**Background**

Grain, feed and dairy laboratories measure protein by the macro-Kjeldahl method. Done by hand, it ties a technician to boiling acid and hot lye all day. Our customers want an automatic nitrogen and protein analyzer on a cart. They run it themselves and pay for its repairs, so glass, seals and pumps must be replaceable on site with hand tools.

**Goals**

- At least 15 results an hour. The technician only loads the sample and starts its acid dose; everything up to the emptied flask is automatic.
- 500 mL Kjeldahl flasks, each with a charge of up to 0.4 kg.
- Per sample at least 12 mL concentrated sulphuric acid, 9 mL peroxide, 120 mL dilution water and 45 mL receiver solution, with lye in excess of the acid.
- Titration of up to 20 mL, in steps no coarser than 0.005 mL.
- Works cost near €15,000 at 120 machines a year.

**Constraints**

- Supply: 230 V, 2,160 W, on a 16 A circuit.
- Site services: gas, a floor drain, a 60 mm fume duct, and tap water that is hard and often low in pressure.
- The cart passes a 900 mm doorway. With everything that stands beside it, it takes at most 1.5 by 1.5 m of floor and 1.25 m of height.
- At most 200 kg dry, all equipment included.
- A digesting flask gives off up to 17 L/min of fume. None may reach the room.
- Nothing that carries samples may start while a hand is in the loading opening.
- No heating without exhaust and cooling water, and no restart by itself after a power cut.
- Any gas shut-off valve to EN 161 class A.
- Spilt acid or lye must not reach the electrics.

The maker is a laboratory-instrument firm with its own machining, sheet-metal, welding and electronics departments. Suppliers provide castings, mouldings, glass, plastics and surface finishing.

---

**From the brief to a three-minute beat**

1. *Six jobs in step.* Fifteen results an hour allow four minutes each. I take three, which gives 20 an hour. The jobs are load and dose, digest, digest again, cool and dilute, distil and titrate, and empty. A charged flask weighs 0.25 + 0.4 = 0.65 kg.

2. *A ring instead of a line.* Six flasks on a 150 mm radius stand 150 mm apart, with 49 mm between their 101 mm bulbs. The ring is 401 mm across. A line would be 5 × 150 + 101 = 851 mm long and would still need a way back.

3. *Gas for digestion, electricity for steam.* The steam generator takes 1,800 W. Ignition, index motor and exhaust fan bring this to 1,915 W, leaving 245 W for the 24 V side, which draws up to 8 A, or 192 W. Two 600 W digestion heaters would not fit, so two gas burners digest.

**Moving flasks that must stop exactly**

4. *A Geneva drive.* A servo would need a brake and a drive. A 25 W synchronous motor at 10 rpm turns a six-slot Geneva wheel, whose locking arc holds the ring at rest. This serves the cost aim. The crank drives over 120°, so a step takes 2 s. Six flasks at 150 mm have 0.088 kg m². At a peak of about 1.5 rad/s² they need 0.13 N m, against 5 N m rated. A clutch slips at 8 N m.

5. *A stiff spindle.* A 25 mm shaft in 316 runs in two 6005 bearings 120 mm apart. Three charged flasks and both 50 N stem springs on one side bend it with at most 15 N m, or about 10 MPa. A slinger and V-ring keep spills out of the bearings.

**Sealing hot glass, catching its fume**

6. *Lids without motors.* A fixed ramp opens each sprung PTFE lid from distilling to loading. Elsewhere the lid is shut. At the burners its 8 mm vent blows into a snout 4 mm above. I expect 50 L/min of draught per snout, three times the fume.

7. *One lift for two stations.* An eccentric lowers one head by 25 mm, and with it a distilling and an emptying stem. The cones seat after 15.6 mm. The head then runs on alone, and each stem's own spring presses its cone down, so flasks of unequal height both seal. Lifting takes (2 × 50 N + about 20 N) × 12.5 mm = 1.5 N m, against 3 N m. Lye and steam flow only if a switch sees the stem held up by a flask.

8. *Condensing.* At the flow switch's 1.5 L/min, 1,800 W warms the cooling water by about 17 K. A booster pump and a 2 L softener treat the poor tap water; how long the resin lasts at 90 L an hour has to be worked out. They stand on the floor, which keeps their mass off the cart.

**Measuring liquids that eat metal**

9. *Five equal plunger pumps.* Peristaltic hoses would be a regular repair cost with acid and lye. A 20 mm coated plunger gives 13.8 mL at 44 mm stroke and 10 mL at 32 mm. Four strokes of 40 % lye carry 0.79 mol against the 0.50 mol that neutralises the acid. Each motor's 5 N m gives 227 N at a 22 mm throw; 1 bar on the plunger takes 31 N, which leaves the rest for seal friction.

10. *A hand-swung dosing arm.* A motor would save the technician little. Friction holds the arm, and a switch permits dosing only over the flask.

11. *A screw-driven burette.* A 23 mm bore and 60 mm stroke give 24.9 mL. With 1 mm lead and 400 steps, one step is 0.001 mL.

**A frame that stays cheap and clean**

12. *Tube and sheet.* At 120 a year, casting and moulding tools would not pay. The frame is 25 × 25 × 1.5 mm tube in 304, with 3 mm walls in the two bottom rails. A 400 N load at the middle of the cross rail gives about 77 MPa at its drilled section. Most pieces that hot acid or lye can reach are 316 or PTFE; elsewhere 304, aluminium and painted steel do. Hot sulphuric acid attacks 316, though: whether deck and walls outlast a burst flask is still to be established.

13. *Castors.* Six castors carry 120 kg each. On a flat floor each takes about 200 / 6 = 33 kg. A bump under a middle castor can put half the filled cart on it, up to 100 kg, which is too much for the common 75 kg kind. In the rail above, 981 N × 1,075 mm / 4 = 264 N m then gives about 180 MPa at the castor's boss, even if all the weight comes in at the rail's ends. 304 tube yields at about 195 MPa; walls of 1.5 mm would see 260 MPa. The jolt is not in this sum and must be added before release.

14. *A guard that drains.* Walls of 1 mm 316 stand inside the deck's rim, so a burst flask runs to the waste can. The hatch's hinge switch cuts the index motor.

15. *Dry electrics, but for the blower.* No hose enters the console. Leads rise through grommets and a riser, and no wire leads onto the turning ring. Hoses for flames and drain pass the deck in raised sleeves. Exhaust and water-flow switches lie in series with the self-holding contactor.

**How it is made**

- Rails, posts, legs and sleeves: sawn, and drilled or tapped where needed.
- Panels, plates and brackets: laser-cut, bent where needed, with critical holes drilled in jigs.
- Shaft, hubs, column, pump heads: turned.
- Geneva wheel and locking disc: laser-cut with stock, then milled.
- Splash head and vent cover: spun, which needs only a former.
- Bought: motors, bearings, valves, glass, steam generator, switchgear, sensors, vessels, keypad with printer.

**How it goes together and comes apart**

1. Weld and pickle the frame; fit castors.
2. Build the index drive on the deck and slide the deck in.
3. Fit plate, four flasks, lids and end guard.
4. Fit the bridge, then its stems and the last two flasks. Its bolts have 1.5 mm of play all round; seat the cones in these flasks, then tighten.
5. Add burette, cell, condenser, steam generator, pumps, valves and vessels.
6. Fit card rack, switchgear, console and dosing arm, then close the guard.

For service, the front guard unscrews to change a flask, each board unplugs, and each pump head comes off once its gland is unscrewed with a pin spanner.

**Check against the brief**

- 15 results an hour: the beat gives 20; whether six minutes digest every sample, about two cool it (ten strokes of water at 12 rpm take 50 s of that beat), and three distil and titrate it, is to be tested.
- Technician's work: met for each sample, as opening the hatch and swinging the arm belong to loading and dosing; refilling stays open.
- 500 mL flasks with 0.4 kg: met by drive and shaft.
- Repair on site: glass, seals and pumps are held by screws, clips and threads; access with hand tools to be tested.
- Doses: met by displacement, at 13.8, 10, 138 and 50 mL, with lye in excess; delivered volumes to be weighed.
- Titration: met, 24.9 mL in 0.001 mL steps.
- Cost: not costed; parts and hours have to be summed. Geneva drive, hand-swung arm, untooled processes and limited 316 serve it.
- Power: the cart's 1,915 + 192 = 2,107 W leave 53 W for the control transformer and the 24 V supply's losses, to be measured; the booster pump needs a supply of its own, beyond the brief: may it have one?
- Doorway: met, 0.80 m with castors swung out and hoses off.
- Floor and height: met, 1.23 × 1.27 m and 1.11 m, hatch open.
- Mass: estimated at 156 kg; a piece-by-piece sum comes nearer 179 kg. To be weighed.
- Fume: to be tested.
- Hand in the opening: the hatch relay stops the ring; to be tested. The burners stay lit.
- Exhaust, water and restart: provided for; to be tested.
- EN 161 class A: met by the bought valves.
- Spills: missed at the blower, which stands on the deck, partly under the cooling flask, with open inlets on top; it must be moved or hooded. Otherwise deck, drip roof and hose-free console provided; to be tested.

Weak spots still open: reagent levels are read by eye. The 250 mL peroxide bottle lasts 25 samples at most, the water carboy hardly more, and the titrant bottle only ten full strokes, or half an hour. Larger vessels must go in, unless the buyer allows such frequent refills.

**Hot acid not yet safely held**

None of these three changes is in the model that follows; all hold up its release.

- Cooling is timed, not measured, so dilution water can meet acid hot enough to spit: missed. A temperature sensor at that station must hold back the water pump, and the ring until the water is in, with the burners out once the beat is over. Its place and lead have to be worked out, and its limit needs a test.
- Once the water carboy is empty, lye meets undiluted acid: missed. A level switch in it must block that flask's lye. How it fits beside the dip tube, and at what level it acts, has to be worked out.
- With burners lit and the hatch open, a flask boils 150 mm from the one being loaded, and nothing keeps hands off it: missed. It needs a fixed screen. The screen's outline has to be worked out from the path of the turning lids, which fall shut just there, and must leave a hand no way round it.

design.py (build123d, millimetres) builds the pieces and their assembly, and ends with product, the parts list, where each made piece names the folder of its shop programs. Its other words: bodies: what moves as one, the first standing still; joins: how the copies of a body hold; joints: a tree, each at 0 in the pose drawn; stops: copies that meet at the end of a range; loops: pins that close a linkage; couples: gears, screws, belts and cables; followers: pushed along until they touch; rolls: how it runs on the floor; springs: their two ends; cables: drawn only; order: each copy with the way it comes from, and how far; show: about six seconds of the product at work; along: threaded on before the wire is fixed; beside: lies by the product; pushed: stays until it is moved on; yearly: how many are made in a year; spec: the ratings, loads, sizes and flows of such a product; drives: what moves each axis; tools: tool points with their payload. Part 1 of 7:

FILE: design.py
"""Automatic Kjeldahl nitrogen and protein analyzer on its cart, with the side panels off."""
from math import acos, asin, cos, degrees, dist, radians, sin, sqrt, tan

from build123d import *


# Stock and screw holes
TUBE, WALL = 25, 1.5
SKIN, THIN, SHEET, PLATE, HEAVY = 1, 1.5, 2, 3, 5
CLEAR = {3: 3.4, 4: 4.5, 5: 5.5, 6: 6.6}
CLINCH = {3: 4.2, 4: 5.4, 5: 6.4}  # holes for clinch nuts, where a sheet is thinner than its screw
SENSOR_D, SENSOR_L = 8, 45  # M8 x 1 proximity switch
GROMMET_HOLE, FUNNEL_HOLE, LEAD_IN = 40, 16, 0.5

# Frame: x runs from the control face to the back, y from the service end to the carousel bay
DEPTH, LENGTH, HEIGHT, UNDERSIDE = 700, 1100, 850, 60
MID = TUBE / 2
TRAY_T, TRAY_Z, RAIL_Z, CEILING = SHEET, UNDERSIDE + TUBE, HEIGHT - TUBE, HEIGHT - PLATE
SIDES, ENDS = (MID, DEPTH - MID), (MID, LENGTH - MID)
CORNERS = [(x, y) for x in SIDES for y in ENDS]
CASTORS = CORNERS + [(x, LENGTH / 2) for x in SIDES]
WHEEL_D, TRAIL, BOSS_D = 50, 18, 18
CROSS_Y = 689.5
CRUSH_D = 9  # sleeves under the bolts that pass through the rails
BRIDGE_SLEEVE = (8, 10)  # bore and outside: the bridge is shifted until its stems stand over the flasks, and then bolted tight
BEARER, BEARER_Y = 20, (330, 725)
CATCH_X, CATCH_PITCH = (120, 580), 32
PANEL_PEG_Y = (110, 650, 990)
COVER_PEG_Y, COVER_PEG = 702, (6, 13)
CATCH_HOLES = [x + s * CATCH_PITCH / 2 for x in CATCH_X for s in (-1, 1)]
LONG_BRACE = [(397, TRAY_Z), (510, TRAY_Z), (1092, 677), (1092, 815)]
SHORT_BRACE = [(1092, 90), (1092, 222), (495, 845), (430, 845), (430, 786)]
BRACE_PACKER = [(1079, 680), (1096, 680), (1096, 800), (1079, 800)]
BULKHEAD_X, BULKHEAD_Y, BULKHEAD_Z, STRIP_H = 70, 630, 378, 22
BAY_Y = BULKHEAD_Y + PLATE
SPLASH_Y, SPLASH_X, SPLASH_H, SPLASH_CORNER = 700, (71, 400), 275, 53
BACK_X, BACK_Y, BACK_Z, WING_X, WING_Y = DEPTH - TUBE, 235, 350, 520, 430
PARTITION_X, PARTITION_Y, PARTITION_Z = 440, (45, 343), (228, 665)
LEG_D, LEG_H = 16, 260
PARTITION_LEGS = [(PARTITION_X + SHEET + LEG_D / 2, y) for y in (60, 325)]
STAY_Y, STAY_Z, STAY_D = 75, 655, 14
TRAY_DRAINS = [(438, 39), (195, 39), (45, 287), (45, 830)]
TOP_GROMMETS = [(260, 330), (490, 300), (230, 590)]  # for leads; no hose enters the console
BULKHEAD_GROMMETS = [(225, 630), (280, 600), (420, 650), (640, 585), (635, 460), (295, 700)]

# Carousel
CX, CY, PITCH_R = 420, 860, 150
STATIONS = (180, 120, 60, 0, 300, 240)  # load, digest, digest, cool, distil, empty
DECK_Z, UPSTAND = 400, 22
DECK = [(251, BAY_Y), (672, BAY_Y), (672, 1074), (282, 1074), (202, 906), (202, 803), (251, 722)]
DECK_LEGS = [(280, 725), (640, 725), (410, 1042), (640, 1042)]
DECK_TIE_X, DECK_TIE_Z, SPOUT_D, SPOUT_L = (280, 600), 412, 25, 12
DECK_SLEEVES, SLEEVE_H = [(440, 1030), (550, 1030), (595, 1040)], 15  # each burner's hose and lead, and the drain, pass the pan above its spills
SEAL_T, COLUMN_SEAL, COLUMN_REBATE = 1.3, (84, 2), 1.5  # the column stands metal to metal, with its O-ring squeezed by 25 %
BEARING_D, BEARING_OD, BEARING_W, BEARING_SPAN = 25, 47, 12, 120  # 6005
COLUMN_Z, COLUMN_D, COLUMN_PCD, COLUMN_FOOT, COLUMN_FLANGE = DECK_Z - 6, 60, 74, 89, 10
COLUMN_H = BEARING_SPAN + BEARING_W
HUB_H, HUB_PCD, SPIGOT_D, SPIGOT_H = 32, 60, 40, 5
DOWEL_AT, DOWEL_D, DOWEL_L = (-HUB_PCD / 2, 0), 6, 16
KEY_W, KEY_H, KEY_L, KEY_SINK, HUB_KEYWAY = 8, 7, 25, 4, 3.3  # DIN 6885
SLINGER_H = 22
TABLE_Z, TABLE_D = 725, 348
NECK_GUIDE_Z, NECK_GUIDE_BORE, GUIDE_POST_D, GUIDE_POST_PCD = 635, 180, 10, 280
FLASK_H, BULB_D, NECK_D, MOUTH_Z = 300, 101, 34, 770
SIDE_TUBE, SEAT_D = 27, 22  # the tube for steam, lye and emptying stands outside the neck; its seat is ground level with the mouth
CLIP_FOOT, CLIP_Z = 5, 750
CLIP_REACH = CLIP_FOOT + NECK_D / 2
KEY_Z = (COLUMN_Z - 19, TABLE_Z - 13)
SPACER_Z = COLUMN_Z + COLUMN_H + SLINGER_H

# Geneva drive
CENTRES, CRANK_R, ROLLER_D, LOCK_R = 100, 50, 12, 38
GENEVA_R, GENEVA_T, SLOT_W, LOCK_PLAY, FLAG_R = 86.8, 8, 12.8, 0.1, 54
GENEVA_Z = COLUMN_Z - HUB_H - GENEVA_T
CRANK_T, LOCK_T, DRIVE_D, DRIVE_KEY = 8, 10, 12, (4, 1.8)
CRANK_Z = GENEVA_Z - 1 - CRANK_T
DRIVE_Z = CRANK_Z - 15
DRIVE_PILLARS = [(x, y) for x in (-40, 40) for y in (-80, 80)]
DRIVE_SCREWS = [(x * 47 / sqrt(2), y * 47 / sqrt(2)) for x in (-1, 1) for y in (-1, 1)]  # 80 mm gearhead, PCD 94
GUARD_X, GUARD_Y, GUARD_H, GUARD_SCREWS = (-193, 74), 100, 66, [(0, -80), (0, 80)]
LOCK_HOLES = [(-14, -18), (-14, 18)]

# Lids and their ramp
HINGE_R, HINGE_Z, LID_ARM_T, TAIL_T, HOLDER_W = 118, 778, 6, 4, 24
LID_OPEN = (90, 0, 0, 0, 90, 90)  # shut from the first burner until the acid is cooled and diluted
LID_X, LID_W, LID_T, LID_ROCK = (13.5, 65.5), 38, 12, (-6, 12)  # from the hinge: it covers mouth and side tube
ROCKER_X, ROCKER_D, ROCKER_PIN_L, ROCKER_SEAT, ROCKER_HOLE = 23, 8, 28, 2.97, 3.6  # the lid rocks under the arm's eye, and lies flat on a mouth 2 mm high or low
GROOVE_W, GROOVE_END, GROOVE_Z, SPRING_LEG = LID_ARM_T + 0.4, 32, HINGE_Z - ROCKER_D / 2 - MOUTH_Z, 11
VENT_R, VENT_D, VENT_SINK, VENT_GAP = 158, 8, 12, 4
SNOUT_Z = MOUTH_Z + LID_T + VENT_GAP
LID_BUSH = (4.1, 6.05, 2.9, 8, 6.8)  # bore, seat, its length, flange, its height
RAMP_R, RAMP_RISE, RAMP_RUN, RAMP_TURN = 103, 34, (-34, 37), -27
RAMP_Z = HINGE_Z - (HINGE_R - RAMP_R) + TAIL_T / sqrt(2)

# Burners, blower and fume collector
BURNER_Y, BURNER_PCD, GAS_Z, NEEDLE_X = CY + PITCH_R * sin(radians(60)), 52, 14, -40
BURNER_FOOT, BURNER_D, BURNER_H, BURNER_THREAD, THROAT_D = (40, 64, 20), 40, 38, 12, 12
FEED_D, FEED_Z, FEED_THREAD, FEED_DEPTH = 4, 8, 10, 9.5
JET_Z, AIR_PORT, GRID_D, ELECTRODES = 2, 7, 34, [(10, -24), (10, 24)]  # flame probe and spark
BURNER_TEE_AT, BURNER_VALVES = (435, 950), [(375, 1000), (495, 1000)]
TEE_REACH, TEE_BAR, TEE_SCREW = 16, (35, 25), (0, -11)
SHIELD_R, SHIELD_W, SHIELD_HOLES = 76, 82, [(-16, -20), (-16, 20)]  # the bulbs pass 13 mm clear
BLOWER_AT, BLOWER_HOLES = (605, 935), [(20, 62), (30, -58)]
SNOUT_X, FUME_Y, FUME_Z = VENT_R / 2, CY + VENT_R * sin(radians(60)), HEIGHT - CLIP_REACH
FUME_X, FUME_CLIPS, SNOUT_D, CHIMNEY_D, CHIMNEY_H, JET_X = (-105, 187), (-58, 58), 24, 26, 34, 170
EXHAUST_AT, EXHAUST_INLET, EXHAUST_PITCH, DUCT_D = (CX, 1018), 96, 84, 60
WATER_PIPE_D, WATER_PIPE_L = 8, 90
TRAP_AT, TRAP_D, TRAP_H = (900, 1057), 110, 180  # condensate pot at the foot of the duct

# Guard round the carousel
STILE_X, STILE_END, STILE_FLANGE_Z, STILE_SCREW_Z = DECK[0][0], 719, 630, (650, 812)
SKIN_Z, SILL_Z, BACK_GUARD_Z, LAP, LAP_S = DECK_Z + 3, 780, 805, 20, 86  # the walls stand inside the rim, 10 mm clear of the bulbs, and drain into the pan
HOSE_HOLE, STILE_GROMMETS = 20, [(665, 593), (684, 612), (657, 778)]
AIR_SLOT, AIR_SLOTS = (60, 6), [(y, z) for y in (865, 935, 1005) for z in range(440, 471, 10)]
CAP_X, CAP_Y, CAP_SCREWS = (524, DECK[1][0] - PLATE - SKIN), (703, DECK[2][1]), [(540, 780), (540, 1010)]
CAP_GROMMETS, FLOW_SWITCH_AT = [(640, 775), (650, CY), (CX + JET_X, FUME_Y)], (640, 930)
BRIDGE_GROMMET = (277, 726)
SIGHT_W, SIGHT_H, SIGHT_Z, GLAZING = 240, 170, 695, 3
HATCH_X, HATCH_Y, HATCH_KNOB, HATCH_OPEN = (STILE_X - 2, 309), (750, 1002), (275, 820), 130
LEAF_W, LEAF_L, LEAF_T, LEAF_HOLES = 52, 35, 6, [(-17, 22), (17, 22)]

# Bridge and distillation coupling
BRIDGE_W, BRIDGE_Y, BRIDGE_Z = 220, 689, HEIGHT + HEAVY
BRIDGE_BOLT_X, BRIDGE_BOLT_Y, HEAVY_WASHER = (CX - 125, CX + 125), (694.5, LENGTH - MID), (5.3, 15, 2)
HEAD_Y, STEM_X, GUIDE_X = CY - PITCH_R * sin(radians(60)), PITCH_R / 2, 45
LIFT, CAM_D, CAM_W, CAM_H = 25, 44, 12, 38
CAM_Z = BRIDGE_Z + CAM_H
HEAD_Z, HEAD_T, HEAD_W = CAM_Z + (LIFT + CAM_D) / 2, 25, 30
GUIDE_D, GUIDE_L, GUIDE_SPIGOT, STEM_D, STEM_Z, STEM_L = 14, 104, 10, 16, 780, 210
HEAD_BUSH = (GUIDE_D + 0.25, 18.06, 67, 22, 3)  # it reaches down beside the cam, so that the head does not cock when only one stem pulls on it
CONE_H, OVERTRAVEL, COLLAR_PIN_L = 16, 12, 28  # the cones seat 9.4 mm before the head is down, each on its own spring
CUP_D, CUP_PAD, CUP_DROP = 18, 4, 11.5  # a seated cone leaves the cup's sponge pad squeezed by 1.1 mm, with 10 N
LANCE_Z, LANCE_X, LANCE_W, LANCE_H, LANCE_PORTS = STEM_Z + CONE_H, (-13, 88), 25, 18, (55, 73)
SPRING_D, SPRING_WIRE, SPRING_COILS, SPRING_FREE = 24, 1.8, 10, 96  # 0.84 N/mm: 50 N as drawn, 37 N on a seated cone
SPRING_L = HEIGHT - LANCE_Z - LANCE_H
FENCE_X, FENCE_H = STEM_X + 21, 85
LIFT_Y, LIFT_FEET = HEAD_Y + 20, [(-55, 30), (55, 30)]
LIFT_SENSORS = [(-33, 92), (33, 50)]  # up and down; the head reaches the lower one 3 mm after the cones have seated
FLASK_SENSOR = (STEM_X, 89)  # with the head down it faces the distilling stem's collar only if a flask holds the stem up
GEAR_PCD, GEAR_PILOT, GEAR_SHAFT, GEAR_FLAT, GEAR_L = 35, 25, 8, 3, 105  # 42 mm gearmotors with four stages
BOWL_R, BOWL_H = 29, 41  # inside of each half of the splash head
SPLASH_BOWL = [((STEM_D + 0.2) / 2, 0), (13, 0, 4), (BOWL_R, 12, 10), (BOWL_R, BOWL_H)]
SPLASH_DOME = [(0, 0), (BOWL_R, 0, 16), (BOWL_R, BOWL_H)]
VAPOUR_D, VAPOUR_BEND, VAPOUR_Z = 12, 24, 29
VAPOUR_TUBE = [(45, 0, VAPOUR_Z), (0, 0, VAPOUR_Z), (0, 0, 2 * BOWL_H - 10)]

# Dispenser arm
ARM_L, ARM_W, ARM_T, ARM_DOSING, ARM_SWING, POST_D = 150, 24, 8, 65, 90, 16
ARM_PARK = ARM_DOSING + ARM_SWING
ARM_X, ARM_Y = CX - PITCH_R - ARM_L * cos(radians(ARM_DOSING)), CY - ARM_L * sin(radians(ARM_DOSING))
ARM_BRACKET_Z, ARM_SCREW_Z, BUSH_FLANGE = (655, 800), (685, 770), 3
ARM_Z, POST_Z, KNOB_R = ARM_BRACKET_Z[1] + BUSH_FLANGE, 637, 75
STOP_R, STOP_D, STOP_L, ARM_SENSOR_R = 26, 10, 16, 32
STOP_LEAD = degrees(asin((ARM_W + STOP_D) / 2 / STOP_R))
STOP_ANGLES = (ARM_PARK + STOP_LEAD, ARM_DOSING - STOP_LEAD)
ARM_BUSH = (POST_D + 0.1, 20.06, 8, 26, BUSH_FLANGE)
ARM_SPRING_Z, COLLAR_H, COLLAR_PIN_R = ARM_BRACKET_Z[1] - HEAVY - SPRING_L, 10, 11.5
COLLAR_Z = (641.8, ARM_SPRING_Z - BUSH_FLANGE - COLLAR_H)
NOZZLE_D, NOZZLE_H, NOZZLE_THREAD, NOZZLE_PORT, NOZZLE_JET, FITTING_H = 38, 18, 20, 9, 6, 18
FUNNEL_AT, FUNNEL_Z = (78, 800), 714
COCK_AT, COCK_HOLES, COCK_SPINDLE, COCK_TURN = (88, 768), (-12, 12), 8, 90

# Dosing pumps for acid, peroxide, water, lye and indicator
PUMPS = ("acid", "peroxide", "water", "lye", "indicator")
PUMP_X, PUMP_Y, PUMP_Z = [290 + 80 * k for k in range(5)], 515, 790
THROWS, PUMP_THROW = (16, 22), (22, 16, 22, 22, 16)  # 10.1 and 13.8 mL a stroke
# Strokes a sample: 55 mL of 40 % lye (0.79 mol) outweigh the acid (0.50 mol), and 50 mL of receiver stand 13 mm over the distillate tube's end
STROKES = (1, 1, 10, 4, 5)
ROD_L, ROD_W, ROD_T, PLUNGER_D, PARK_R = 100, 14, 4, 20, 30
FORK_W, FORK_H = ROD_T + 1, 18
PLUNGER_Y, PUMP_RAIL_Z, PUMP_HEAD_L, OUTLET_DROP = PUMP_Y - 25, 625, 100, 32
DISC_Y, CRANK_SCREW = PLUNGER_Y + FORK_W / 2, 14.5
GLAND_H, LINER_D, LINER_L, HEAD_PIN_R, CHECK_L = 29, 23, 40, 18, 26
PUMP_HANGERS = [(x, PUMP_Y + 18) for x in (280, 450, 620)]

SYRINGE_AT, SCREW_AT, SLIDE_AT = (127, 581), (180, 586), (186, 609)
SYRINGE_WEB, SYRINGE_FACE, SYRINGE_Z, SYRINGE_TOP = (147, 194), 560, (383, 690), (109, 201)
SYRINGE_BORE, SYRINGE_STROKE = 23, 60
CARRIAGE_X, CARRIAGE_Y, CARRIAGE_Z, CARRIAGE_T = (170, 200), (578, 620), 415, 25
BARREL_Z = SYRINGE_Z[1] - PLATE - 1  # its shoulder bears on a PTFE washer
PISTON_L, PISTON_SEAL = 28, 23
PISTON_Z = BARREL_Z - 8 - SYRINGE_STROKE - PISTON_L
PISTON_ROD_D, PISTON_ROD_L, PISTON_ROD_IN, PISTON_ROD_THREAD = 6, 190, 12, 20  # the rod gives 0.06 mm a newton sideways, so the piston follows the glass
LINK_T, LINK_RISE, LINK_DEPTH = 6, 30, 13  # the link slopes at 45 degrees
LINK_SCREWS = [(192, 5), (192, CARRIAGE_T - 5)]
SYRINGE_SCREWS = [(156, 708), (156, 728)]
WEB_SCREWS = [(SYRINGE_WEB[0] + 5, 441), (SYRINGE_WEB[1] - 5, 441)]
LIMITS = [(SLIDE_AT[0], CARRIAGE_Z + 4), (SLIDE_AT[0], CARRIAGE_Z + SYRINGE_STROKE + CARRIAGE_T - 4)]
POT_X, POT_Z, POT_PITCH, POT_TRAVEL = 171, CARRIAGE_Z + (CARRIAGE_T + SYRINGE_STROKE) / 2, 120, 100
THRUST_BUSH, GUIDE_SLEEVE = (5.05, 9.03, 5, 13, 2), (8.05, 12.03, 20, 15, 45)
NEMA_17 = [(x, y) for x in (-15.5, 15.5) for y in (-15.5, 15.5)]
CELL_X, CELL_Y, CELL_Z, CELL_H, CELL_FLOOR, BEAM_Z = 590, 380, 410, 108, 18, 34
BEAKER_H, CELL_SPIGOT, CELL_LID_H = 120, 76, 37  # the beaker stands 26 mm out of the block, under its lid
CELL_D, CELL_PCD, CELL_SCREW_X, CELL_SCREW_DROP, STIRRER_PITCH, MAGNET_PITCH = 84, 66, (-30, 30), 22, 17, 18
CELL_PORTS = {name: (20 * cos(radians(angle)), 20 * sin(radians(angle)))  # the three long tubes stand clear of the beam
              for name, angle in {"indicator": 0, "distillate": 90, "rinse": 150, "titrant": 210, "drain": 270}.items()}
CONDENSER_D, CONDENSER_L, CONDENSER_X, CONDENSER_Z, CONDENSER_CLIPS = 50, 210, 640, 612, (665, 765)
CONDENSER_Y, DISTILLATE_Z = BAY_Y + CLIP_FOOT + CONDENSER_D / 2, 582

# Console
CONSOLE_Y, CONSOLE_X, CONSOLE_H, CHEEK_T, SLOPE = (14, 688), (10, 660), 153, 8, 60
INSIDE_Y = (CONSOLE_Y[0] + CHEEK_T, CONSOLE_Y[1] - CHEEK_T)
FACE_X, FACE_W, HOOD_H, HOOD_X = 22, 147, 147, 655
CHEEK_BOLT_X, CHEEK_BOLT_Y = (200, 500), (CONSOLE_Y[0] + CHEEK_T / 2, CONSOLE_Y[1] - CHEEK_T / 2)
BAR, TRIM, TRIM_S = 16, 8, 19
REAR_BARS = [(HOOD_X - SHEET - BAR / 2, z) for z in (12, 135)]
BROW_SCREW, HOOD_SCREW_Y, TRIM_SCREW_Y = (117, 137), (80, 620), (120, 580)
FACE_SCREW_Y, FACE_SCREW_S = (35, 330, 625), 139
CONTROL_S, KNOB_Y, BUTTON_Y, TOGGLE_AT = 70, (142, 191, 517), (42, 80, 418), (54, 36)
WINDOW_Y, WINDOW, LEVER_Y, LEVER_SLOT, LEVER_DEPTH, LEVER_THROW = 362, (52, 22), 452, 76, 30, 50
COVER_AT, COVER_D, COVER_H, COVER_GAP, MAT_D = (516, 153), 196, 22, 4, 155
COVER_INSIDE = [(MAT_D / 2, 0), (87, 0, 5), (COVER_D / 2 - SHEET, 14, 5), (COVER_D / 2 - SHEET, COVER_H - COVER_GAP)]
GRILLE_D, COVER_PCD, STANDOFF_D, FAN_PITCH = 168, 140, 7.1, 105
KEYPAD_AT, KEYPAD_W = (175, 430), 230
DISPLAY_EARS, LEVER_EARS = (-24, 24), (-50, 50)
PANEL_STUDS = [(y, CONTROL_S + s) for y, ears in ((WINDOW_Y, DISPLAY_EARS), (LEVER_Y, LEVER_EARS)) for s in ears]
STOP_BUTTON_AT = (130, 80)  # on the bay cheek, between the control face and the loading station
MAIN_SWITCH_AT, MAIN_SWITCH_PITCH, GLANDS = (130, 65), 48, [(250, 50), (330, 80)]  # on the back of the hood
DIN_X, DIN_Y = 360, (60, 620)
DIN_SCREWS = [(DIN_X, DIN_Y[0] + 10), (DIN_X, DIN_Y[1] - 10)]
EARTH_AT, HOOD_EARTH, FACE_EARTH = (435, 590), (190, 80), (590, 100)
# Switchgear: place on the rail, width, length and height
BREAKER, BRANCH, CONTACTOR, SUPPLY, TERMINALS = (124, 36, 84, 76), (160, 18, 84, 76), (200, 45, 78, 88), (385, 63, 124, 118), (475, 82, 70, 48)
RELAYS = [(y, 32, 84, 90) for y in (250, 285, 320)]
FAN_BRANCH, HATCH_RELAY, SIGNALS = (94, *BRANCH[1:]), (535, 32, 84, 76), (585, 22, 70, 48)
RAMROD_AT = (122, 46)

# Card rack and service panel
RACK_X, RACK_Y, RACK_Z = (30, 345), (28, 444), 650
RACK_INSIDE = (RACK_Y[0] + SHEET, RACK_Y[1])
BOARD_L, BOARD_H, BOARD_T, BOARD_X, BOARD_Z = 196, 140, 1.6, 42, 673
BOARD_Y = (168, 232, 296, 341, 394)
FINGERS, FINGER_PITCH, TONGUE_L, TONGUE_H, KEY_SLOT = 40, 2.54, 9, 103.8, 1.4  # card-edge socket with 2 x 40 ways
SOCKETS = {  # the leads on each card's socket from the bottom up, with the pairs of ways that each takes, and the place of its coding key
    "Regulator board": {"supply": 4, "key": 1, "pilot lamp": 2, "sequencer": 4,
                        **dict.fromkeys(["photocell", "blower", "fan", "cooling valve", "canister pump", "stop", "buttons", "hold", "contactor"], 3), "water flow": 1, "draught": 1},
    "Output board": {"bus": 3, "key": 1, **dict.fromkeys(["main gas valve", "first burner valve", "second burner valve", "feed valve", "steam valve", "drain valve",
                                                          "rinse valve", "suction pump"], 2),
                     "supply": 4, **dict.fromkeys([*[f"{name} pump" for name in PUMPS], "refill valve", "stirrer", "lift"], 2)},
    "Sequencer board": {**{f"inputs {k}": 3 for k in range(4)}, "level": 2, "flame": 1, "key": 1, "supply": 4, "service panel": 2, "outputs": 3,
                        "syringe": 4, "photocell": 1, "relays": 2, "keypad": 2, "display": 2, "console": 4},
    "Syringe board": {"stepper": 10, "travel": 10, "key": 1, "supply": 9, "bus": 10},
    "Photocell board": {"photocell": 10, "lamp": 10, "supply": 9, "key": 1, "bus": 10}}
CARD_RAIL, CARD_SLOT = (20, 12), (2, 3)
CARD_RAIL_X, CARD_RAIL_Z = (BOARD_X + 10, BOARD_X + BOARD_L - 20), (BOARD_Z - 3, BOARD_Z + BOARD_H + 3.3)
KEEPER, KEEPER_X, KEEPER_Z = (8, 12), BOARD_X - 4.1, 733
SOCKET_BAR, SOCKET_X, SOCKET_Z, SOCKET_EARS = (12, 8), BOARD_X + BOARD_L + 10, BOARD_Z + BOARD_H / 2, (-61, 61)
RACK_SCREWS = [*[(x, z) for x in CARD_RAIL_X for z in CARD_RAIL_Z], *[(SOCKET_X, SOCKET_Z + z) for z in SOCKET_EARS], (KEEPER_X, KEEPER_Z)]
RACK_HANGER_X, RACK_HANGER_Y = (70, 300), (RACK_Y[0] + 14, RACK_Y[1] - 12)
SERVICE_COLUMNS, SERVICE_ROWS = (297, 327), [783 - 29 * k for k in range(4)]

# Vessels and utilities on the tray
CARBOYS, SMALL_CARBOY, ACID_AT, ACID_D = [(308, 130), (148, 268)], (347, 338), (100, 92), 130
CARBOY_H, SMALL_CARBOY_H, DIP_GAP = 330, 255, 8  # each dip tube ends 6 mm over its carboy's floor
HOOP_R, HOOP_WIRE, HOOP_Z, HOOP_POST_D, HOOP_POST_H, HOOP_POST_ANGLES, TAG_ANGLE = 69.5, 7, 205, 14, 137, (143, 218), 35  # two of three posts
BOTTLE_X, BOTTLE_Y, BOTTLE_Z, BOTTLE_D = 403.5, (226, 305), 438, 66
BOTTLE_HOOP = (BOTTLE_D / 2 + 2, 3)
BOTTLE_SHELF_SCREWS = [(y, BOTTLE_Z + 12) for y in (BOTTLE_Y[0] - 20, BOTTLE_Y[1] + 20)]
CANISTER_AT, CANISTER_H, CANISTER_PLATE, CANISTER_TAIL = (105, 450), 120, (58, 30), 122
CANISTER_LEG = (CANISTER_AT[0], CANISTER_AT[1] + CANISTER_TAIL)
CANISTER_POST, CANISTER_POST_W, CANISTER_POST_H, BOND_Z = (59, 552), 12, 162, 150
TIE_AT, TIE_D, TIE_BEND, TIE_TIP, TIE_BELOW, TIE_THREAD, TIE_TURN = (-31, -59), 6, 9, 12, 14, 20, 35
FOOT_L, FOOT_W, FOOT_T, FOOT_SCREW, FOOT_TURN = 36, 14, 4, (-16, 0), -20
SPILL_AT, SPILL = (225, 848), (220, 160, 22)
SPILL_TOP, SPILL_OPENING, SPILL_HOLES = (274, 210), (214, 152), (244, 168)
WASTE_AT = (262, 848)
BOILER_AT, BOILER_PCD, BOILER_H = (550, 520), 136, 240
ROOF_X, ROOF_Z, ROOF_L, ROOF_SLOPE = 430, 403, 230, 7  # sheds the pumps' drips beside the boiler, toward the leak probe
LEAK_AT = (400, 560)
SHELF_X, SHELF_Y, SHELF_Z, SHELF_T = (472, 690), (62, 355), 240, 4
SHELF_LEGS = [(620, 82), (670, 335), (490, 285)]
VALVES = [(540, 82), (596, 210), (502, 205), (545, 265), (502, 335), (580, 335)]  # gas, rinse, cooling, feed, steam, drain
VALVE_PITCH, VALVE_PORT = 44, 16
RISER_AT, RISER_D, REDUCER_AT, REDUCER_PITCH = (574, 102), 14, (590, 140), 68
RISER_Z, RISER_L = SHELF_Z + 2, 628
SUCTION_AT, SUCTION_HOLES = (660, 195), (-103, 114)
IGNITER_AT, IGNITER_HOLES = (578, 185), (-56, 56)
JAR_AT, JAR_HOLES = (538, 200), (-25, 25)
REGULATOR_AT, REGULATOR_Z, REGULATOR_PCD, REGULATOR_PORT, REGULATOR_FOOT, REGULATOR_H = (578, -54), 118, 90, 50, 14, 66
REGULATOR_LUGS, REGULATOR_LEGS = range(30, 360, 45), (30, 75, 165, 255)  # the first two legs are tapped M5
G_QUARTER, UNION_L, TEE_AT = (13.16, 1.337), 28, (474, 42)
PIPE_D, PIPE_WALL, PIPE_BEND = 8, 1, 16
INLET_X = 468
INLET_PIPE = [(REGULATOR_AT[0] - REGULATOR_PORT - UNION_L + 8, REGULATOR_AT[1], REGULATOR_Z), (INLET_X, REGULATOR_AT[1], REGULATOR_Z), (INLET_X, REGULATOR_AT[1], 168),
              (*TEE_AT, 152), (*TEE_AT, 120)]
UNION_AT = (540, 42, SHELF_Z + VALVE_PORT)
VALVE_PIPE = [(482, 42, 105), (*UNION_AT[:2], 105), (*UNION_AT[:2], UNION_AT[2] - 8)]
BOOSTER_AT, SOFTENER_AT = (1095, 490), (1145, 615)
SOFTENER_H, SOFTENER_HEAD_H, OUTLET_D, OUTLET_WALL, OUTLET_L, OUTLET_SOCKET = 415, 98, 32, 2.4, 260, 22  # PVC pressure pipe, ISO 1452
OUTLET_Z = SOFTENER_H + SOFTENER_HEAD_H - OUTLET_SOCKET

# Control panel of the steam generator
PANEL_X, PANEL_Y, PANEL_Z = (280, 496), WING_Y - THIN, (235, 450)
PANEL_LEG, PANEL_ARM = (305, 425), (540, 388)
PANEL_FEET, PANEL_TIES = [(x, WING_Y + 12) for x in (320, 410)], [(530, 400), (530, 440)]
PANEL_GROMMETS = [(480, 392), (474, 255)]
PRESSURE_AT, PANEL_EARTH = (399, 403), (377, 428)
# Each unit's place, and its screws from there
PANEL_UNITS = {"Level relay": ((406, 433), [(25, -7), (25, 7)]), "Control transformer": ((312, 396), [(0, -32), (0, 32)]), "Coil fuse": ((386, 367), [(0, -15)]),
               "Heater relay": ((461, 332), [(-6, -46), (-6, 46)]), "Generator terminals": ((402, 318), [(-27, 0), (27, 0)])}
LEVEL_RELAY, HEATER_RELAY, STRIP_WAYS = (36, 28, 22), (42, 80, 26), (-16, -8, 0, 8, 16)
LEVEL_TAB, HEATER_TABS = (-10, -4, 180), [(-6, 31, 190), (-6, 19, 190), (2, 2, 160), (0, -14, 120)]  # 6.3 mm tabs, and the way that each lead leaves

ADD, CUT = Mode.ADD, Mode.SUBTRACT
DOWN, FRONT, BACK, NEAR, FAR = Rot(180, 0, 0), Rot(0, -90, 0), Rot(0, 90, 0), Rot(90, 0, 0), Rot(-90, 0, 0)

# Hose nipples of the bought units, inlets first
NIPPLE = 14
REDUCER_PORTS = [Rot(0, 0, angle) * Pos(14, 0, 22) * BACK for angle in (130, 165, 200, 270)]
SUCTION_PORTS = [Pos(x, 90, 75) * FAR for x in (-15, 0, 15)]
FILTER_PORTS = [Pos(x, 38, -15) * FAR for x in (-15, 15)]
CANISTER_PORTS = [Rot(0, 0, angle) * Pos(42, 0, 95) * BACK for angle in (25, 0, -25)]
TEE_PORTS = [Pos(0, 0, GAS_Z) * side * Pos(0, 0, TEE_REACH) for side in (FAR, FRONT, BACK)]
SOFTENER_INLET, SOFTENER_OUTLET = Pos(0, 35, 40) * FAR, Pos(-30, 0, 18) * FRONT
TRAP_PORTS = [Pos(0, 0, TRAP_H + 30), Pos(0, TRAP_D / 2 + 30, 130) * FAR, Pos(0, 2 - TRAP_D / 2, 50) * NEAR]
SPRAY_PORTS = [Pos(0, 0, 10) * side * Pos(0, 0, 4) for side in (BACK, FRONT)]
COCK_PORTS = [Pos(8, 24, z) * BACK for z in (-10, 10)]
CANISTER_OUTLET, CANISTER_TERMINALS = Pos(0, 34, 35) * FAR, Rot(0, 0, 130)
BURNER_PORT = Pos(NEEDLE_X, 4, 30) * FAR
CONDENSER_PORTS = [Pos(0, CONDENSER_D / 2 - 1.5, z) * FAR for z in (35, 175, 198)]  # water in, water out, vapour
AERATION_PORT = Pos(-CONDENSER_D / 2 - 8, 0, 198) * FRONT
FLOW_PORTS, DUCT_PORT = [Pos(0, 0, -12) * DOWN, Pos(0, 0, 42)], Pos(100, 39, 36.5) * BACK
JET_PORTS = [Pos(JET_X, 0, 40), Pos(JET_X, 0, -70) * DOWN]
VAPOUR_PORT, OVERFLOW_PORT = Pos(*VAPOUR_TUBE[0]) * BACK, Pos(-26, 0, 12) * FRONT
BLOW_OFF = Pos(6, -38, BOILER_H + 22) * BACK
LANCE_PLUG = Pos(LANCE_X[1], 0, 12) * BACK
GAUGE_PORT, COCK_PLUG = Pos(-28, 40, BOILER_H), Pos(-21, 0, 3) * FAR
HATCH_HINGE = Pos(HATCH_X[1] - LEAF_W / 2, HATCH_Y[1] + 3, BRIDGE_Z + THIN + LEAF_T)


# Features. Sketches across x are drawn in (y, z), across y in (x, z), across z in (x, y).

def polar(radius, angle, about=(0, 0)):
    return about[0] + radius * cos(radians(angle)), about[1] + radius * sin(radians(angle))


def circle_of(pcd, count, start=0, about=(0, 0)):
    return [polar(pcd / 2, start + 360 * k / count, about) for k in range(count)]


def shifted(points, by):
    return [(x + by[0], y + by[1]) for x, y in points]


def on_slope(s, out=0):
    """(x, height in the console) of a point s up the control face and out in front of it."""
    return polar(out, SLOPE + 90, polar(s, SLOPE, (FACE_X, 0)))


def rim_side(k):
    return (Vector(*DECK[(k + 1) % len(DECK)]) - Vector(*DECK[k])).normalized()


def on_rim(k, s, z=DECK_TIE_Z, inward=0):
    """A place that faces outward, s along the deck's side k."""
    return Plane((*DECK[k], z), x_dir=rim_side(k), z_dir=rim_side(k).cross(Vector(0, 0, 1))).location * Pos(s, 0, -inward)


def in_rim(k, before=PLATE, after=PLATE):
    """The deck's corner k, with the sides before and after it moved inward."""
    a, b = rim_side(k - 1), rim_side(k)
    return tuple(Vector(*DECK[k]) + (b * before - a * after) / a.cross(b).Z)[:2]


def plan_of(place):
    return place.position.X, place.position.Y


def ways_of(board, name):
    """Heights of a lead's pairs of fingers above the middle of its board."""
    names, pairs = list(SOCKETS[board]), list(SOCKETS[board].values())
    first = sum(pairs[:names.index(name)])
    return [(first + k - (FINGERS - 1) / 2) * FINGER_PITCH for k in range(SOCKETS[board][name])]


def outline(points):
    """A closed sketch through (u, v) or (u, v, corner radius)."""
    with BuildSketch(mode=Mode.PRIVATE) as sketch:
        Polygon(*[p[:2] for p in points], align=None)
        for u, v, radius in (p for p in points if len(p) > 2 and p[2]):
            fillet(sketch.vertices().sort_by_distance((u, v, 0))[0], radius)
    return sketch.sketch


def pad(sketch, start, end, axis="z", mode=ADD, at=Location()):
    plane, way = {"x": (Plane.YZ, Vector(1, 0, 0)), "y": (Plane.XZ, Vector(0, 1, 0)), "z": (Plane.XY, Vector(0, 0, 1))}[axis]
    extrude(at * Pos(way * start) * plane.location * sketch, amount=end - start, dir=(at * Pos(way)).position - at.position, mode=mode)


def prism(points, start, end, axis="z", mode=ADD, at=Location()):
    pad(outline(points), start, end, axis, mode, at)


def block(x0, x1, y0, y1, z0, z1, r=0, mode=ADD, at=Location()):
    prism([(x0, y0, r), (x1, y0, r), (x1, y1, r), (x0, y1, r)], z0, z1, "z", mode, at)


def boss(d, start, end, places=((0, 0),), axis="z", mode=ADD, at=Location()):
    with BuildSketch(mode=Mode.PRIVATE) as sketch:
        with Locations(*places):
            Circle(d / 2)
    pad(sketch.sketch, start, end, axis, mode, at)


def hole(d, start, end, places=((0, 0),), axis="z", at=Location()):
    boss(d, start, end, places, axis, CUT, at)


def pierce(d, places):
    """A hole through the lapped sheets under each location."""
    for place in places:
        hole(d, -HEAVY, 0, at=place)


def hexagon(flats, start, end, mode=ADD, at=Location()):
    prism(circle_of(flats / cos(radians(30)), 6), start, end, mode=mode, at=at)


def slot(length, width, angle=0):
    with BuildSketch(mode=Mode.PRIVATE) as sketch:
        SlotOverall(length, width, rotation=angle)
    return sketch.sketch


def turned(points, mode=ADD, at=Location()):
    """Revolves (diameter, z) or (diameter, z, corner radius) about z."""
    revolve(at * Plane.XZ.location * outline([(p[0] / 2, *p[1:]) for p in points]), Axis.Z.located(at), mode=mode)


def folded(path, t, start, end, axis, at=Location()):
    """Sheet lying to the left of path, bent with an inside radius of one thickness."""
    points = [Vector(*p) for p in path]
    ways = [(b - a).normalized() for a, b in zip(points, points[1:])]
    right, left = [], []
    for p, a, b in zip(points, [ways[0], *ways], [*ways, ways[-1]]):
        q, turn = p + Vector(-a.Y - b.Y, a.X + b.X) * (t / (1 + a.dot(b))), a.cross(b).Z
        radii = (0, 0) if abs(turn) < 1e-6 else (2 * t, t) if turn > 0 else (t, 2 * t)
        right.append((p.X, p.Y, radii[0]))
        left.append((q.X, q.Y, radii[1]))
    prism(right + left[::-1], start, end, axis, at=at)


def spun(inside, t):
    """A shell of sheet round the profile (r, z, corner radius) of its mandrel."""
    points = [Vector(*p[:2]) for p in inside]
    ways = [(b - a).normalized() for a, b in zip(points, points[1:])]
    outside = []
    for corner, p, a, b in zip(inside, points, [ways[0], *ways], [*ways, ways[-1]]):
        q = p + Vector(a.Y + b.Y, -a.X - b.X) * (t / (1 + a.dot(b)))
        outside.append((q.X, q.Y, *[radius + t for radius in corner[2:]]))
    turned([(2 * r, *rest) for r, *rest in outside + inside[::-1]], at=Rot(0, 0, 180))


def pan(corners, t, wall):
    """A floor with the section wall, (inward, up), folded up along each edge."""
    floor = []
    for before, here, after in zip([corners[-1], *corners], corners, [*corners[1:], corners[0]]):
        a, b = (Vector(*here) - Vector(*before)).normalized(), (Vector(*after) - Vector(*here)).normalized()
        inner = Vector(*here) + Vector(-a.Y - b.Y, a.X + b.X) * (3 * t / (1 + a.dot(b)))
        floor.append((inner.X, inner.Y))
        folded([*wall[::-1], (0, 0), (4 * t, 0)], t, 4 * t, dist(here, after) - 4 * t, "x", Plane((*here, 0), x_dir=b, z_dir=(0, 0, 1)).location)
    prism(floor, 0, t)


def wire(d, points, radius, bore=0):
    """Round wire or tube bent through points."""
    with BuildLine(mode=Mode.PRIVATE) as path:
        FilletPolyline(*points, radius=radius) if len(points) > 2 else Line(*points)
    with BuildSketch(mode=Mode.PRIVATE) as section:
        Circle(d / 2)
        if bore:
            Circle(bore / 2, mode=CUT)
    sweep(Plane(points[0], z_dir=Vector(points[1]) - Vector(points[0])).location * section.sketch, path.wire())


def square_tube(start, end, axis, size=TUBE, wall=WALL):
    with BuildSketch(mode=Mode.PRIVATE) as section:
        RectangleRounded(size, size, 2)
        RectangleRounded(size - 2 * wall, size - 2 * wall, max(2 - wall, 0.5), mode=CUT)
    pad(section.sketch, start, end, axis)


def keyed_bore(d, width, depth, start, end):
    """Bore with a DIN 6885 keyway."""
    hole(d, start, end)
    block(0, d / 2 + depth, -width / 2, width / 2, start, end, mode=CUT)


def tapped(d, depth, places):
    """Blind threads going down from each location, with the tap drill running on below."""
    pitch = {3: 0.5, 4: 0.7, 5: 0.8, 6: 1, 10: 1, 12: 1}[d]
    core, floor = d - pitch, -depth - 3 * pitch
    for place in places:
        turned([(0, 0), (d, 0), (d, -depth), (core, -depth), (core, floor), (0, floor - 0.3 * core)], CUT, place)


def lead_in(d, places):
    """Countersinks the mouth of a hole that goes down from each location."""
    for place in places:
        turned([(0, 0), (d + 2 * LEAD_IN, 0), (d, -LEAD_IN), (0, -LEAD_IN)], CUT, place)


def nipples(d, length, places):
    """Hose nipples standing on each location."""
    for place in places:
        boss(d, 0, length, at=place)
    for place in places:
        hole(d - 3, -1, length, at=place)


# Standard parts

def make_cap_screw(d, length):
    head, key = {3: (5.5, 2.5), 4: (7, 3), 5: (8.5, 4), 6: (10, 5)}[d]
    with BuildPart() as p:
        turned([(0, -length), (0.8 * d, -length), (d, 0.1 * d - length), (d, 0), (head, 0), (head, 0.9 * d), (head - 0.2 * d, d), (0, d)])
        hexagon(key, 0.45 * d, d, CUT)
    return p.part


def make_pan_screw(d, length):
    head, high = {2.9: (5.5, 2.4), 3: (5.6, 2.4), 4: (8, 3.1), 4.8: (9.1, 4)}[d]
    with BuildPart() as p:
        turned([(0, -length), (0.8 * d, -length), (d, 0.1 * d - length), (d, 0), (head, 0), (head, high, 0.55 * high), (0, high)])
        for angle in (0, 90):
            block(-d / 2, d / 2, -0.4, 0.4, 0.4 * high, high, mode=CUT, at=Rot(0, 0, angle))
    return p.part


def make_set_screw(d, length):
    with BuildPart() as p:
        turned([(0, -length), (0.75 * d, -length), (d, 0.5 - length), (d, 0), (0, 0)])
        hexagon(d / 2, -2, 0, CUT)
    return p.part


def make_nut(d, flats, high):
    with BuildPart() as p:
        hexagon(flats, 0, high)
        hole(d, 0, high)
    return p.part


def make_lock_nut(d):
    flats, body, high = {3: (5.5, 2.4, 4), 4: (7, 3.2, 5), 5: (8, 4.7, 6.2), 6: (10, 5.2, 7)}[d]
    with BuildPart() as p:
        hexagon(flats, 0, body)
        turned([(0, body), (0.94 * flats, body), (0.8 * flats, high), (0, high)])
        hole(d, 0, high)
    return p.part


def make_clinch_nut(d):
    body, high = {3: (6.3, 1.5), 4: (7.9, 2), 5: (8.7, 2)}[d]
    with BuildPart() as p:
        turned([(d, -0.9), (CLINCH[d], -0.9), (CLINCH[d], 0), (body, 0), (body, high), (d, high)])
    return p.part


def make_ring(bore, d, high):
    with BuildPart() as p:
        boss(d, 0, high)
        hole(bore, 0, high)
    return p.part


def make_rod(d, length):
    with BuildPart() as p:
        boss(d, 0, length)
    return p.part


def make_pin(d, length):
    with BuildPart() as p:
        boss(d, 0, length)
        chamfer(p.edges().filter_by(GeomType.CIRCLE), d / 10)
    return p.part


def make_spring():
    return make_ring(SPRING_D - 2 * SPRING_WIRE, SPRING_D, SPRING_L)


def make_pillar(d, length, ends=2):
    """Round bar tapped M6 at the top, or at both ends."""
    with BuildPart() as p:
        boss(d, 0, length)
        tapped(6, 16, [Pos(0, 0, length), DOWN][:ends])
    return p.part


def make_sensor():
    with BuildPart() as p:
        boss(SENSOR_D, 0, SENSOR_L - 5)
        boss(6, SENSOR_L - 5, SENSOR_L)  # keyed plug
    return p.part


def make_grommet(bore, d, t):
    with BuildPart() as p:
        turned([(bore, -2), (d + 5, -2, 1), (d + 5, 0), (d, 0), (d, t), (d + 5, t), (d + 5, t + 2, 1), (bore, t + 2)])
    return p.part


def make_clip(d):
    with BuildPart() as p:
        reach = CLIP_FOOT + d / 2
        boss(d + 1.6, -7, 7, [(reach, 0)])
        block(0, 8, -6, 6, -7, 7)
        hole(d, -7, 7, [(reach, 0)])
        block(0.8, 10, -5.2, 5.2, -7, 7, mode=CUT)
        block(reach, reach + d, 2.5 - d / 2, d / 2 - 2.5, -7, 7, mode=CUT)
        hole(CLEAR[3], 0, 1, axis="x")
    return p.part


# Lengths of bar and tube

def make_deck_leg():
    return make_pillar(LEG_D, DECK_Z - PLATE - TRAY_Z + TRAY_T, 1)


def make_shelf_leg():
    return make_pillar(20, SHELF_Z - SHELF_T - TRAY_Z, 1)


def make_canister_leg():
    return make_pillar(LEG_D, CANISTER_H, 1)

def make_drive_pillar():
    return make_pillar(16, DECK_Z - PLATE - DRIVE_Z - HEAVY)


def make_stay():
    return make_pillar(STAY_D, PARTITION_X - RACK_X[1])


def make_partition_leg():
    return make_ring(LEG_D - 4, LEG_D, LEG_H + TRAY_T)


def make_riser():
    return make_ring(RISER_D - 4, RISER_D, RISER_L)


def make_arm_post():
    return make_ring(POST_D - 3, POST_D, ARM_Z + ARM_T - POST_Z)


def make_stem():
    return make_ring(STEM_D - 4, STEM_D, STEM_L)


def make_shaft_spacer():
    return make_ring(26, 32, TABLE_Z - HUB_H - SPACER_Z)


def make_crush_sleeve():
    return make_ring(5.4, CRUSH_D, TUBE - WALL)


def make_bridge_sleeve():
    return make_ring(*BRIDGE_SLEEVE, TUBE - WALL)


def make_spout():
    return make_ring(SPOUT_D - 4, SPOUT_D, SPOUT_L)


def make_deck_sleeve():
    return make_ring(SPOUT_D - 4, SPOUT_D, PLATE + SLEEVE_H)


def make_water_pipe():
    return make_ring(WATER_PIPE_D - 4, WATER_PIPE_D, WATER_PIPE_L)


def make_piston_rod():
    return make_rod(PISTON_ROD_D, PISTON_ROD_L)


def make_softener_pipe():
    return make_ring(OUTLET_D - 2 * OUTLET_WALL, OUTLET_D, OUTLET_L)


def make_cover_peg():
    return make_rod(*COVER_PEG)


def make_guide_post():
    return make_rod(GUIDE_POST_D, TABLE_Z + HEAVY - NECK_GUIDE_Z)


def make_stop_sleeve():
    return make_ring(9, 15, CARRIAGE_Z - SYRINGE_Z[0] - PLATE)


# Frame

def make_corner_block(castor=False):
    with BuildPart() as p:
        block(-MID, MID, -MID, MID, 0, TUBE)
        if castor:
            hole(10, 0, TUBE)  # M10 castor stem
    return p.part


def make_post():
    with BuildPart() as p:
        square_tube(0, RAIL_Z - TRAY_Z, "z")
        hole(4, 0, MID, [(0, RAIL_Z - TRAY_Z - 40)], "y")  # weld vent
    return p.part


def make_top_rail():
    with BuildPart() as p:
        square_tube(TUBE, LENGTH - TUBE, "y")
        hole(4, -MID, 0, [(0, LENGTH / 2)])  # weld vent
    return p.part


def make_bottom_rail():
    with BuildPart() as p:  # a bump can put half the cart on the castor at its middle
        square_tube(TUBE, LENGTH - TUBE, "y", wall=PLATE)
        hole(BOSS_D + 0.2, -MID, MID, [(0, LENGTH / 2)])
        hole(6.5, 0, MID, [(0, y) for y in PANEL_PEG_Y])
    return p.part


def make_bottom_end_rail():
    with BuildPart() as p:
        square_tube(TUBE, DEPTH - TUBE, "x")
        hole(6.5, 0, MID, [(x, 0) for x in CATCH_X])
    return p.part


def make_top_cross_rail(y):
    """The top rail across the frame at y, drilled for what it carries."""
    with BuildPart() as p:
        square_tube(TUBE, DEPTH - TUBE, "x")
        for d, sleeve, columns, rows in ((CLEAR[4], CRUSH_D, CHEEK_BOLT_X, CHEEK_BOLT_Y), (*BRIDGE_SLEEVE, BRIDGE_BOLT_X, BRIDGE_BOLT_Y)):
            for row in (r - y for r in rows if abs(r - y) < MID):
                hole(d, 0, MID, [(x, row) for x in columns])
                hole(sleeve + 0.2, -MID, 0, [(x, row) for x in columns])
        if y in ENDS:
            hole(2.3, -MID, 0, [(x, 0) for x in CATCH_HOLES])
    return p.part


def make_tray_bearer():
    with BuildPart() as p:
        square_tube(TUBE, DEPTH - TUBE, "x", BEARER)
        hole(4, -BEARER / 2, 0, [(DEPTH / 2, 0)])
    return p.part


BOILER_SCREWS, IGNITER_SCREWS = circle_of(BOILER_PCD, 3, 60, BOILER_AT), shifted([(0, y) for y in IGNITER_HOLES], IGNITER_AT)
BURNER_VALVE_SCREWS = [q for at in BURNER_VALVES for q in circle_of(VALVE_PITCH, 2, 0, at)]
BURNER_TEE = Pos(*BURNER_TEE_AT, TRAY_Z) * Rot(0, 0, 180)
TIES = [Pos(*CANISTER_AT, TRAY_Z) * Rot(0, 0, angle) * Pos(*TIE_AT) for angle in (0, 180)]
TIE_SCREWS = [plan_of(tie * Rot(0, 0, FOOT_TURN) * Pos(*FOOT_SCREW)) for tie in TIES]
REGULATOR_HOLES = [polar(REGULATOR_PCD / 2, angle) for angle in REGULATOR_LEGS[:2]]
# The guard's screws, under the sheet that they pass and the sheet that has their nuts
WALL_SCREWS = {("Front deck rim", "End guard"): [on_rim(2, s) for s in (60, 340)],
               ("Bulkhead", "Guard stile"): [Pos(STILE_X + LAP / 2, BULKHEAD_Y, z) * NEAR for z in STILE_SCREW_Z],
               ("Guard stile", "Front deck rim"): [on_rim(6, 40, inward=-SKIN)],
               ("Front deck rim", "Front guard"): [on_rim(4, 52)],
               ("Front guard", "End guard"): [on_rim(3, LAP_S + LAP / 2, z, PLATE) for z in (450, 750)],
               ("Front guard", "Guard stile"): [on_rim(6, 11, z, -2 * SKIN) for z in (450, 700)],
               ("Rear deck rim", "Back guard"): [on_rim(1, s) for s in (100, 390)],
               ("Back guard", "Guard roof"): [on_rim(1, s, BACK_GUARD_Z - LAP / 2, PLATE) for s in (100, 390)],
               ("Back guard", "End guard"): [on_rim(1, 426, z, PLATE) for z in (600, BACK_GUARD_Z - LAP / 2)]}
SIGHT = on_rim(2, DECK[2][0] - CX, SIGHT_Z, PLATE)  # the window through which flames and digests are watched


def wall_holes(sheet):
    for (outer, inner), places in WALL_SCREWS.items():
        if sheet in (outer, inner):
            pierce(CLEAR[4] if sheet == outer else CLINCH[4], places)


def make_tray():
    with BuildPart() as p:
        block(TUBE, DEPTH - TUBE, TUBE, LENGTH - TUBE, -TRAY_T, 0, 3)
        hole(9, -TRAY_T, 0, TRAY_DRAINS)
        hole(LEG_D + 0.2, -TRAY_T, 0, PARTITION_LEGS + DECK_LEGS)
        hole(CLEAR[6], -TRAY_T, 0, [plan_of(place) for place in (BURNER_TEE * Pos(*TEE_SCREW), *TIES)])
        hole(CLINCH[5], -TRAY_T, 0, BOILER_SCREWS)
        hole(CLINCH[4], -TRAY_T, 0, [LEAK_AT, *IGNITER_SCREWS, *BURNER_VALVE_SCREWS, *TIE_SCREWS, *PANEL_FEET])
    return p.part


def make_brace(corners):
    with BuildPart() as p:
        prism(corners, 0, PLATE, "x")
    return p.part


def make_top_plate():
    with BuildPart() as p:  # floor of the console
        block(TUBE, DEPTH - TUBE, TUBE, CROSS_Y - MID, 0, PLATE, 3)
        hole(GROMMET_HOLE, 0, PLATE, TOP_GROMMETS)
        hole(RISER_D + 0.2, 0, PLATE, [RISER_AT])
        hole(CLEAR[4], 0, PLATE, [(x, y) for x in RACK_HANGER_X for y in RACK_HANGER_Y])
        hole(CLEAR[5], 0, PLATE, PUMP_HANGERS + shifted([(x, 0) for x in JAR_HOLES], JAR_AT))
        hole(CLINCH[4], 0, PLATE, DIN_SCREWS)
        hole(4, 0, PLATE, [EARTH_AT])
        for y in BOARD_Y:  # air from the card rack
            pad(slot(110, 10), 0, PLATE, mode=CUT, at=Pos(BOARD_X + BOARD_L / 2, y + 12))
    return p.part


def make_bulkhead():
    with BuildPart() as p:
        prism([(BULKHEAD_X, BULKHEAD_Z), (BACK_X, BULKHEAD_Z), (BACK_X, CEILING), (BULKHEAD_X, CEILING)], 0, PLATE, "y")
        hole(GROMMET_HOLE, 0, PLATE, BULKHEAD_GROMMETS, "y")
        hole(SENSOR_D, 0, PLATE, LIMITS, "y")
        hole(CLEAR[5], 0, PLATE, [(x, DECK_TIE_Z) for x in DECK_TIE_X] + SYRINGE_SCREWS, "y")
        hole(CLEAR[6], 0, PLATE, [(ARM_X, z) for z in ARM_SCREW_Z], "y")
        hole(CLEAR[4], 0, PLATE, shifted([(0, z) for z in COCK_HOLES], COCK_AT), "y")
        hole(3, 0, PLATE, [(CONDENSER_X, z) for z in CONDENSER_CLIPS], "y")
        pierce(CLEAR[4], [Pos(0, -BULKHEAD_Y) * place for place in WALL_SCREWS["Bulkhead", "Guard stile"]])
    return p.part


def make_bulkhead_strip():
    with BuildPart() as p:
        block(BULKHEAD_X, BACK_X, -PLATE, 0, 0, STRIP_H)
    return p.part


def make_splash_wall():
    with BuildPart() as p:
        folded([(-25, 0), (0, 0), (0, SPLASH_H)], SHEET, *SPLASH_X, "x")
        prism([(SPLASH_X[0], SPLASH_H - SPLASH_CORNER), (SPLASH_X[0] + SPLASH_CORNER, SPLASH_H), (SPLASH_X[0], SPLASH_H)], -SHEET, 0, "y", CUT)
    return p.part


def make_back_panel():
    with BuildPart() as p:
        folded([(BACK_X, BACK_Y), (BACK_X, WING_Y + SHEET), (WING_X, WING_Y + SHEET)], SHEET, 0, CEILING - BACK_Z, "z")
        hole(FUNNEL_HOLE, WING_Y, WING_Y + SHEET, [(CONDENSER_X, DISTILLATE_Z - BACK_Z)], "y")
        hole(CLINCH[4], WING_Y, WING_Y + SHEET, shifted(PANEL_TIES, (0, -BACK_Z)), "y")
        hole(CLEAR[5], WING_Y, WING_Y + SHEET, [(CELL_X + x, CELL_Z - CELL_SCREW_DROP - BACK_Z) for x in CELL_SCREW_X], "y")
    return p.part


def make_drip_roof():
    with BuildPart() as p:
        block(0, ROOF_L, WING_Y + SHEET, BULKHEAD_Y, 0, THIN)
    return p.part


def make_partition():
    with BuildPart() as p:
        folded([(0, PARTITION_Y[1]), (0, PARTITION_Y[0]), (20, PARTITION_Y[0])], SHEET, *PARTITION_Z, "z")
        chamfer(p.edges().filter_by(Axis.Y).group_by(Axis.X)[-1], 10)
        hole(CLEAR[6], 0, SHEET, [(STAY_Y, STAY_Z)], "x")
        hole(CLINCH[4], 0, SHEET, BOTTLE_SHELF_SCREWS, "x")
    return p.part


def make_bottle_shelf():
    with BuildPart() as p:
        folded([(-72, -SHEET), (0, -SHEET), (0, 24)], SHEET, BOTTLE_Y[0] - 38, BOTTLE_Y[1] + 38, "y")
        fillet(p.edges().filter_by(Axis.X).group_by(Axis.Z)[-1], 8)
        for y, way in ((BOTTLE_Y[0] - 38, 1), (BOTTLE_Y[1] + 38, -1)):
            prism([(-72, y), (-48, y), (-72, y + 24 * way)], -SHEET, 0, mode=CUT)
        hole(CLEAR[4], -SHEET, 0, shifted(BOTTLE_SHELF_SCREWS, (0, -BOTTLE_Z)), "x")
    return p.part


def make_hoop(radius, d):
    with BuildPart() as p:
        Torus(radius, d / 2)
    return p.part


def make_hazard_tag():
    with BuildPart() as p:
        prism([(*corner, 3) for corner in circle_of(130, 4)], 0, THIN, "x")
    return p.part
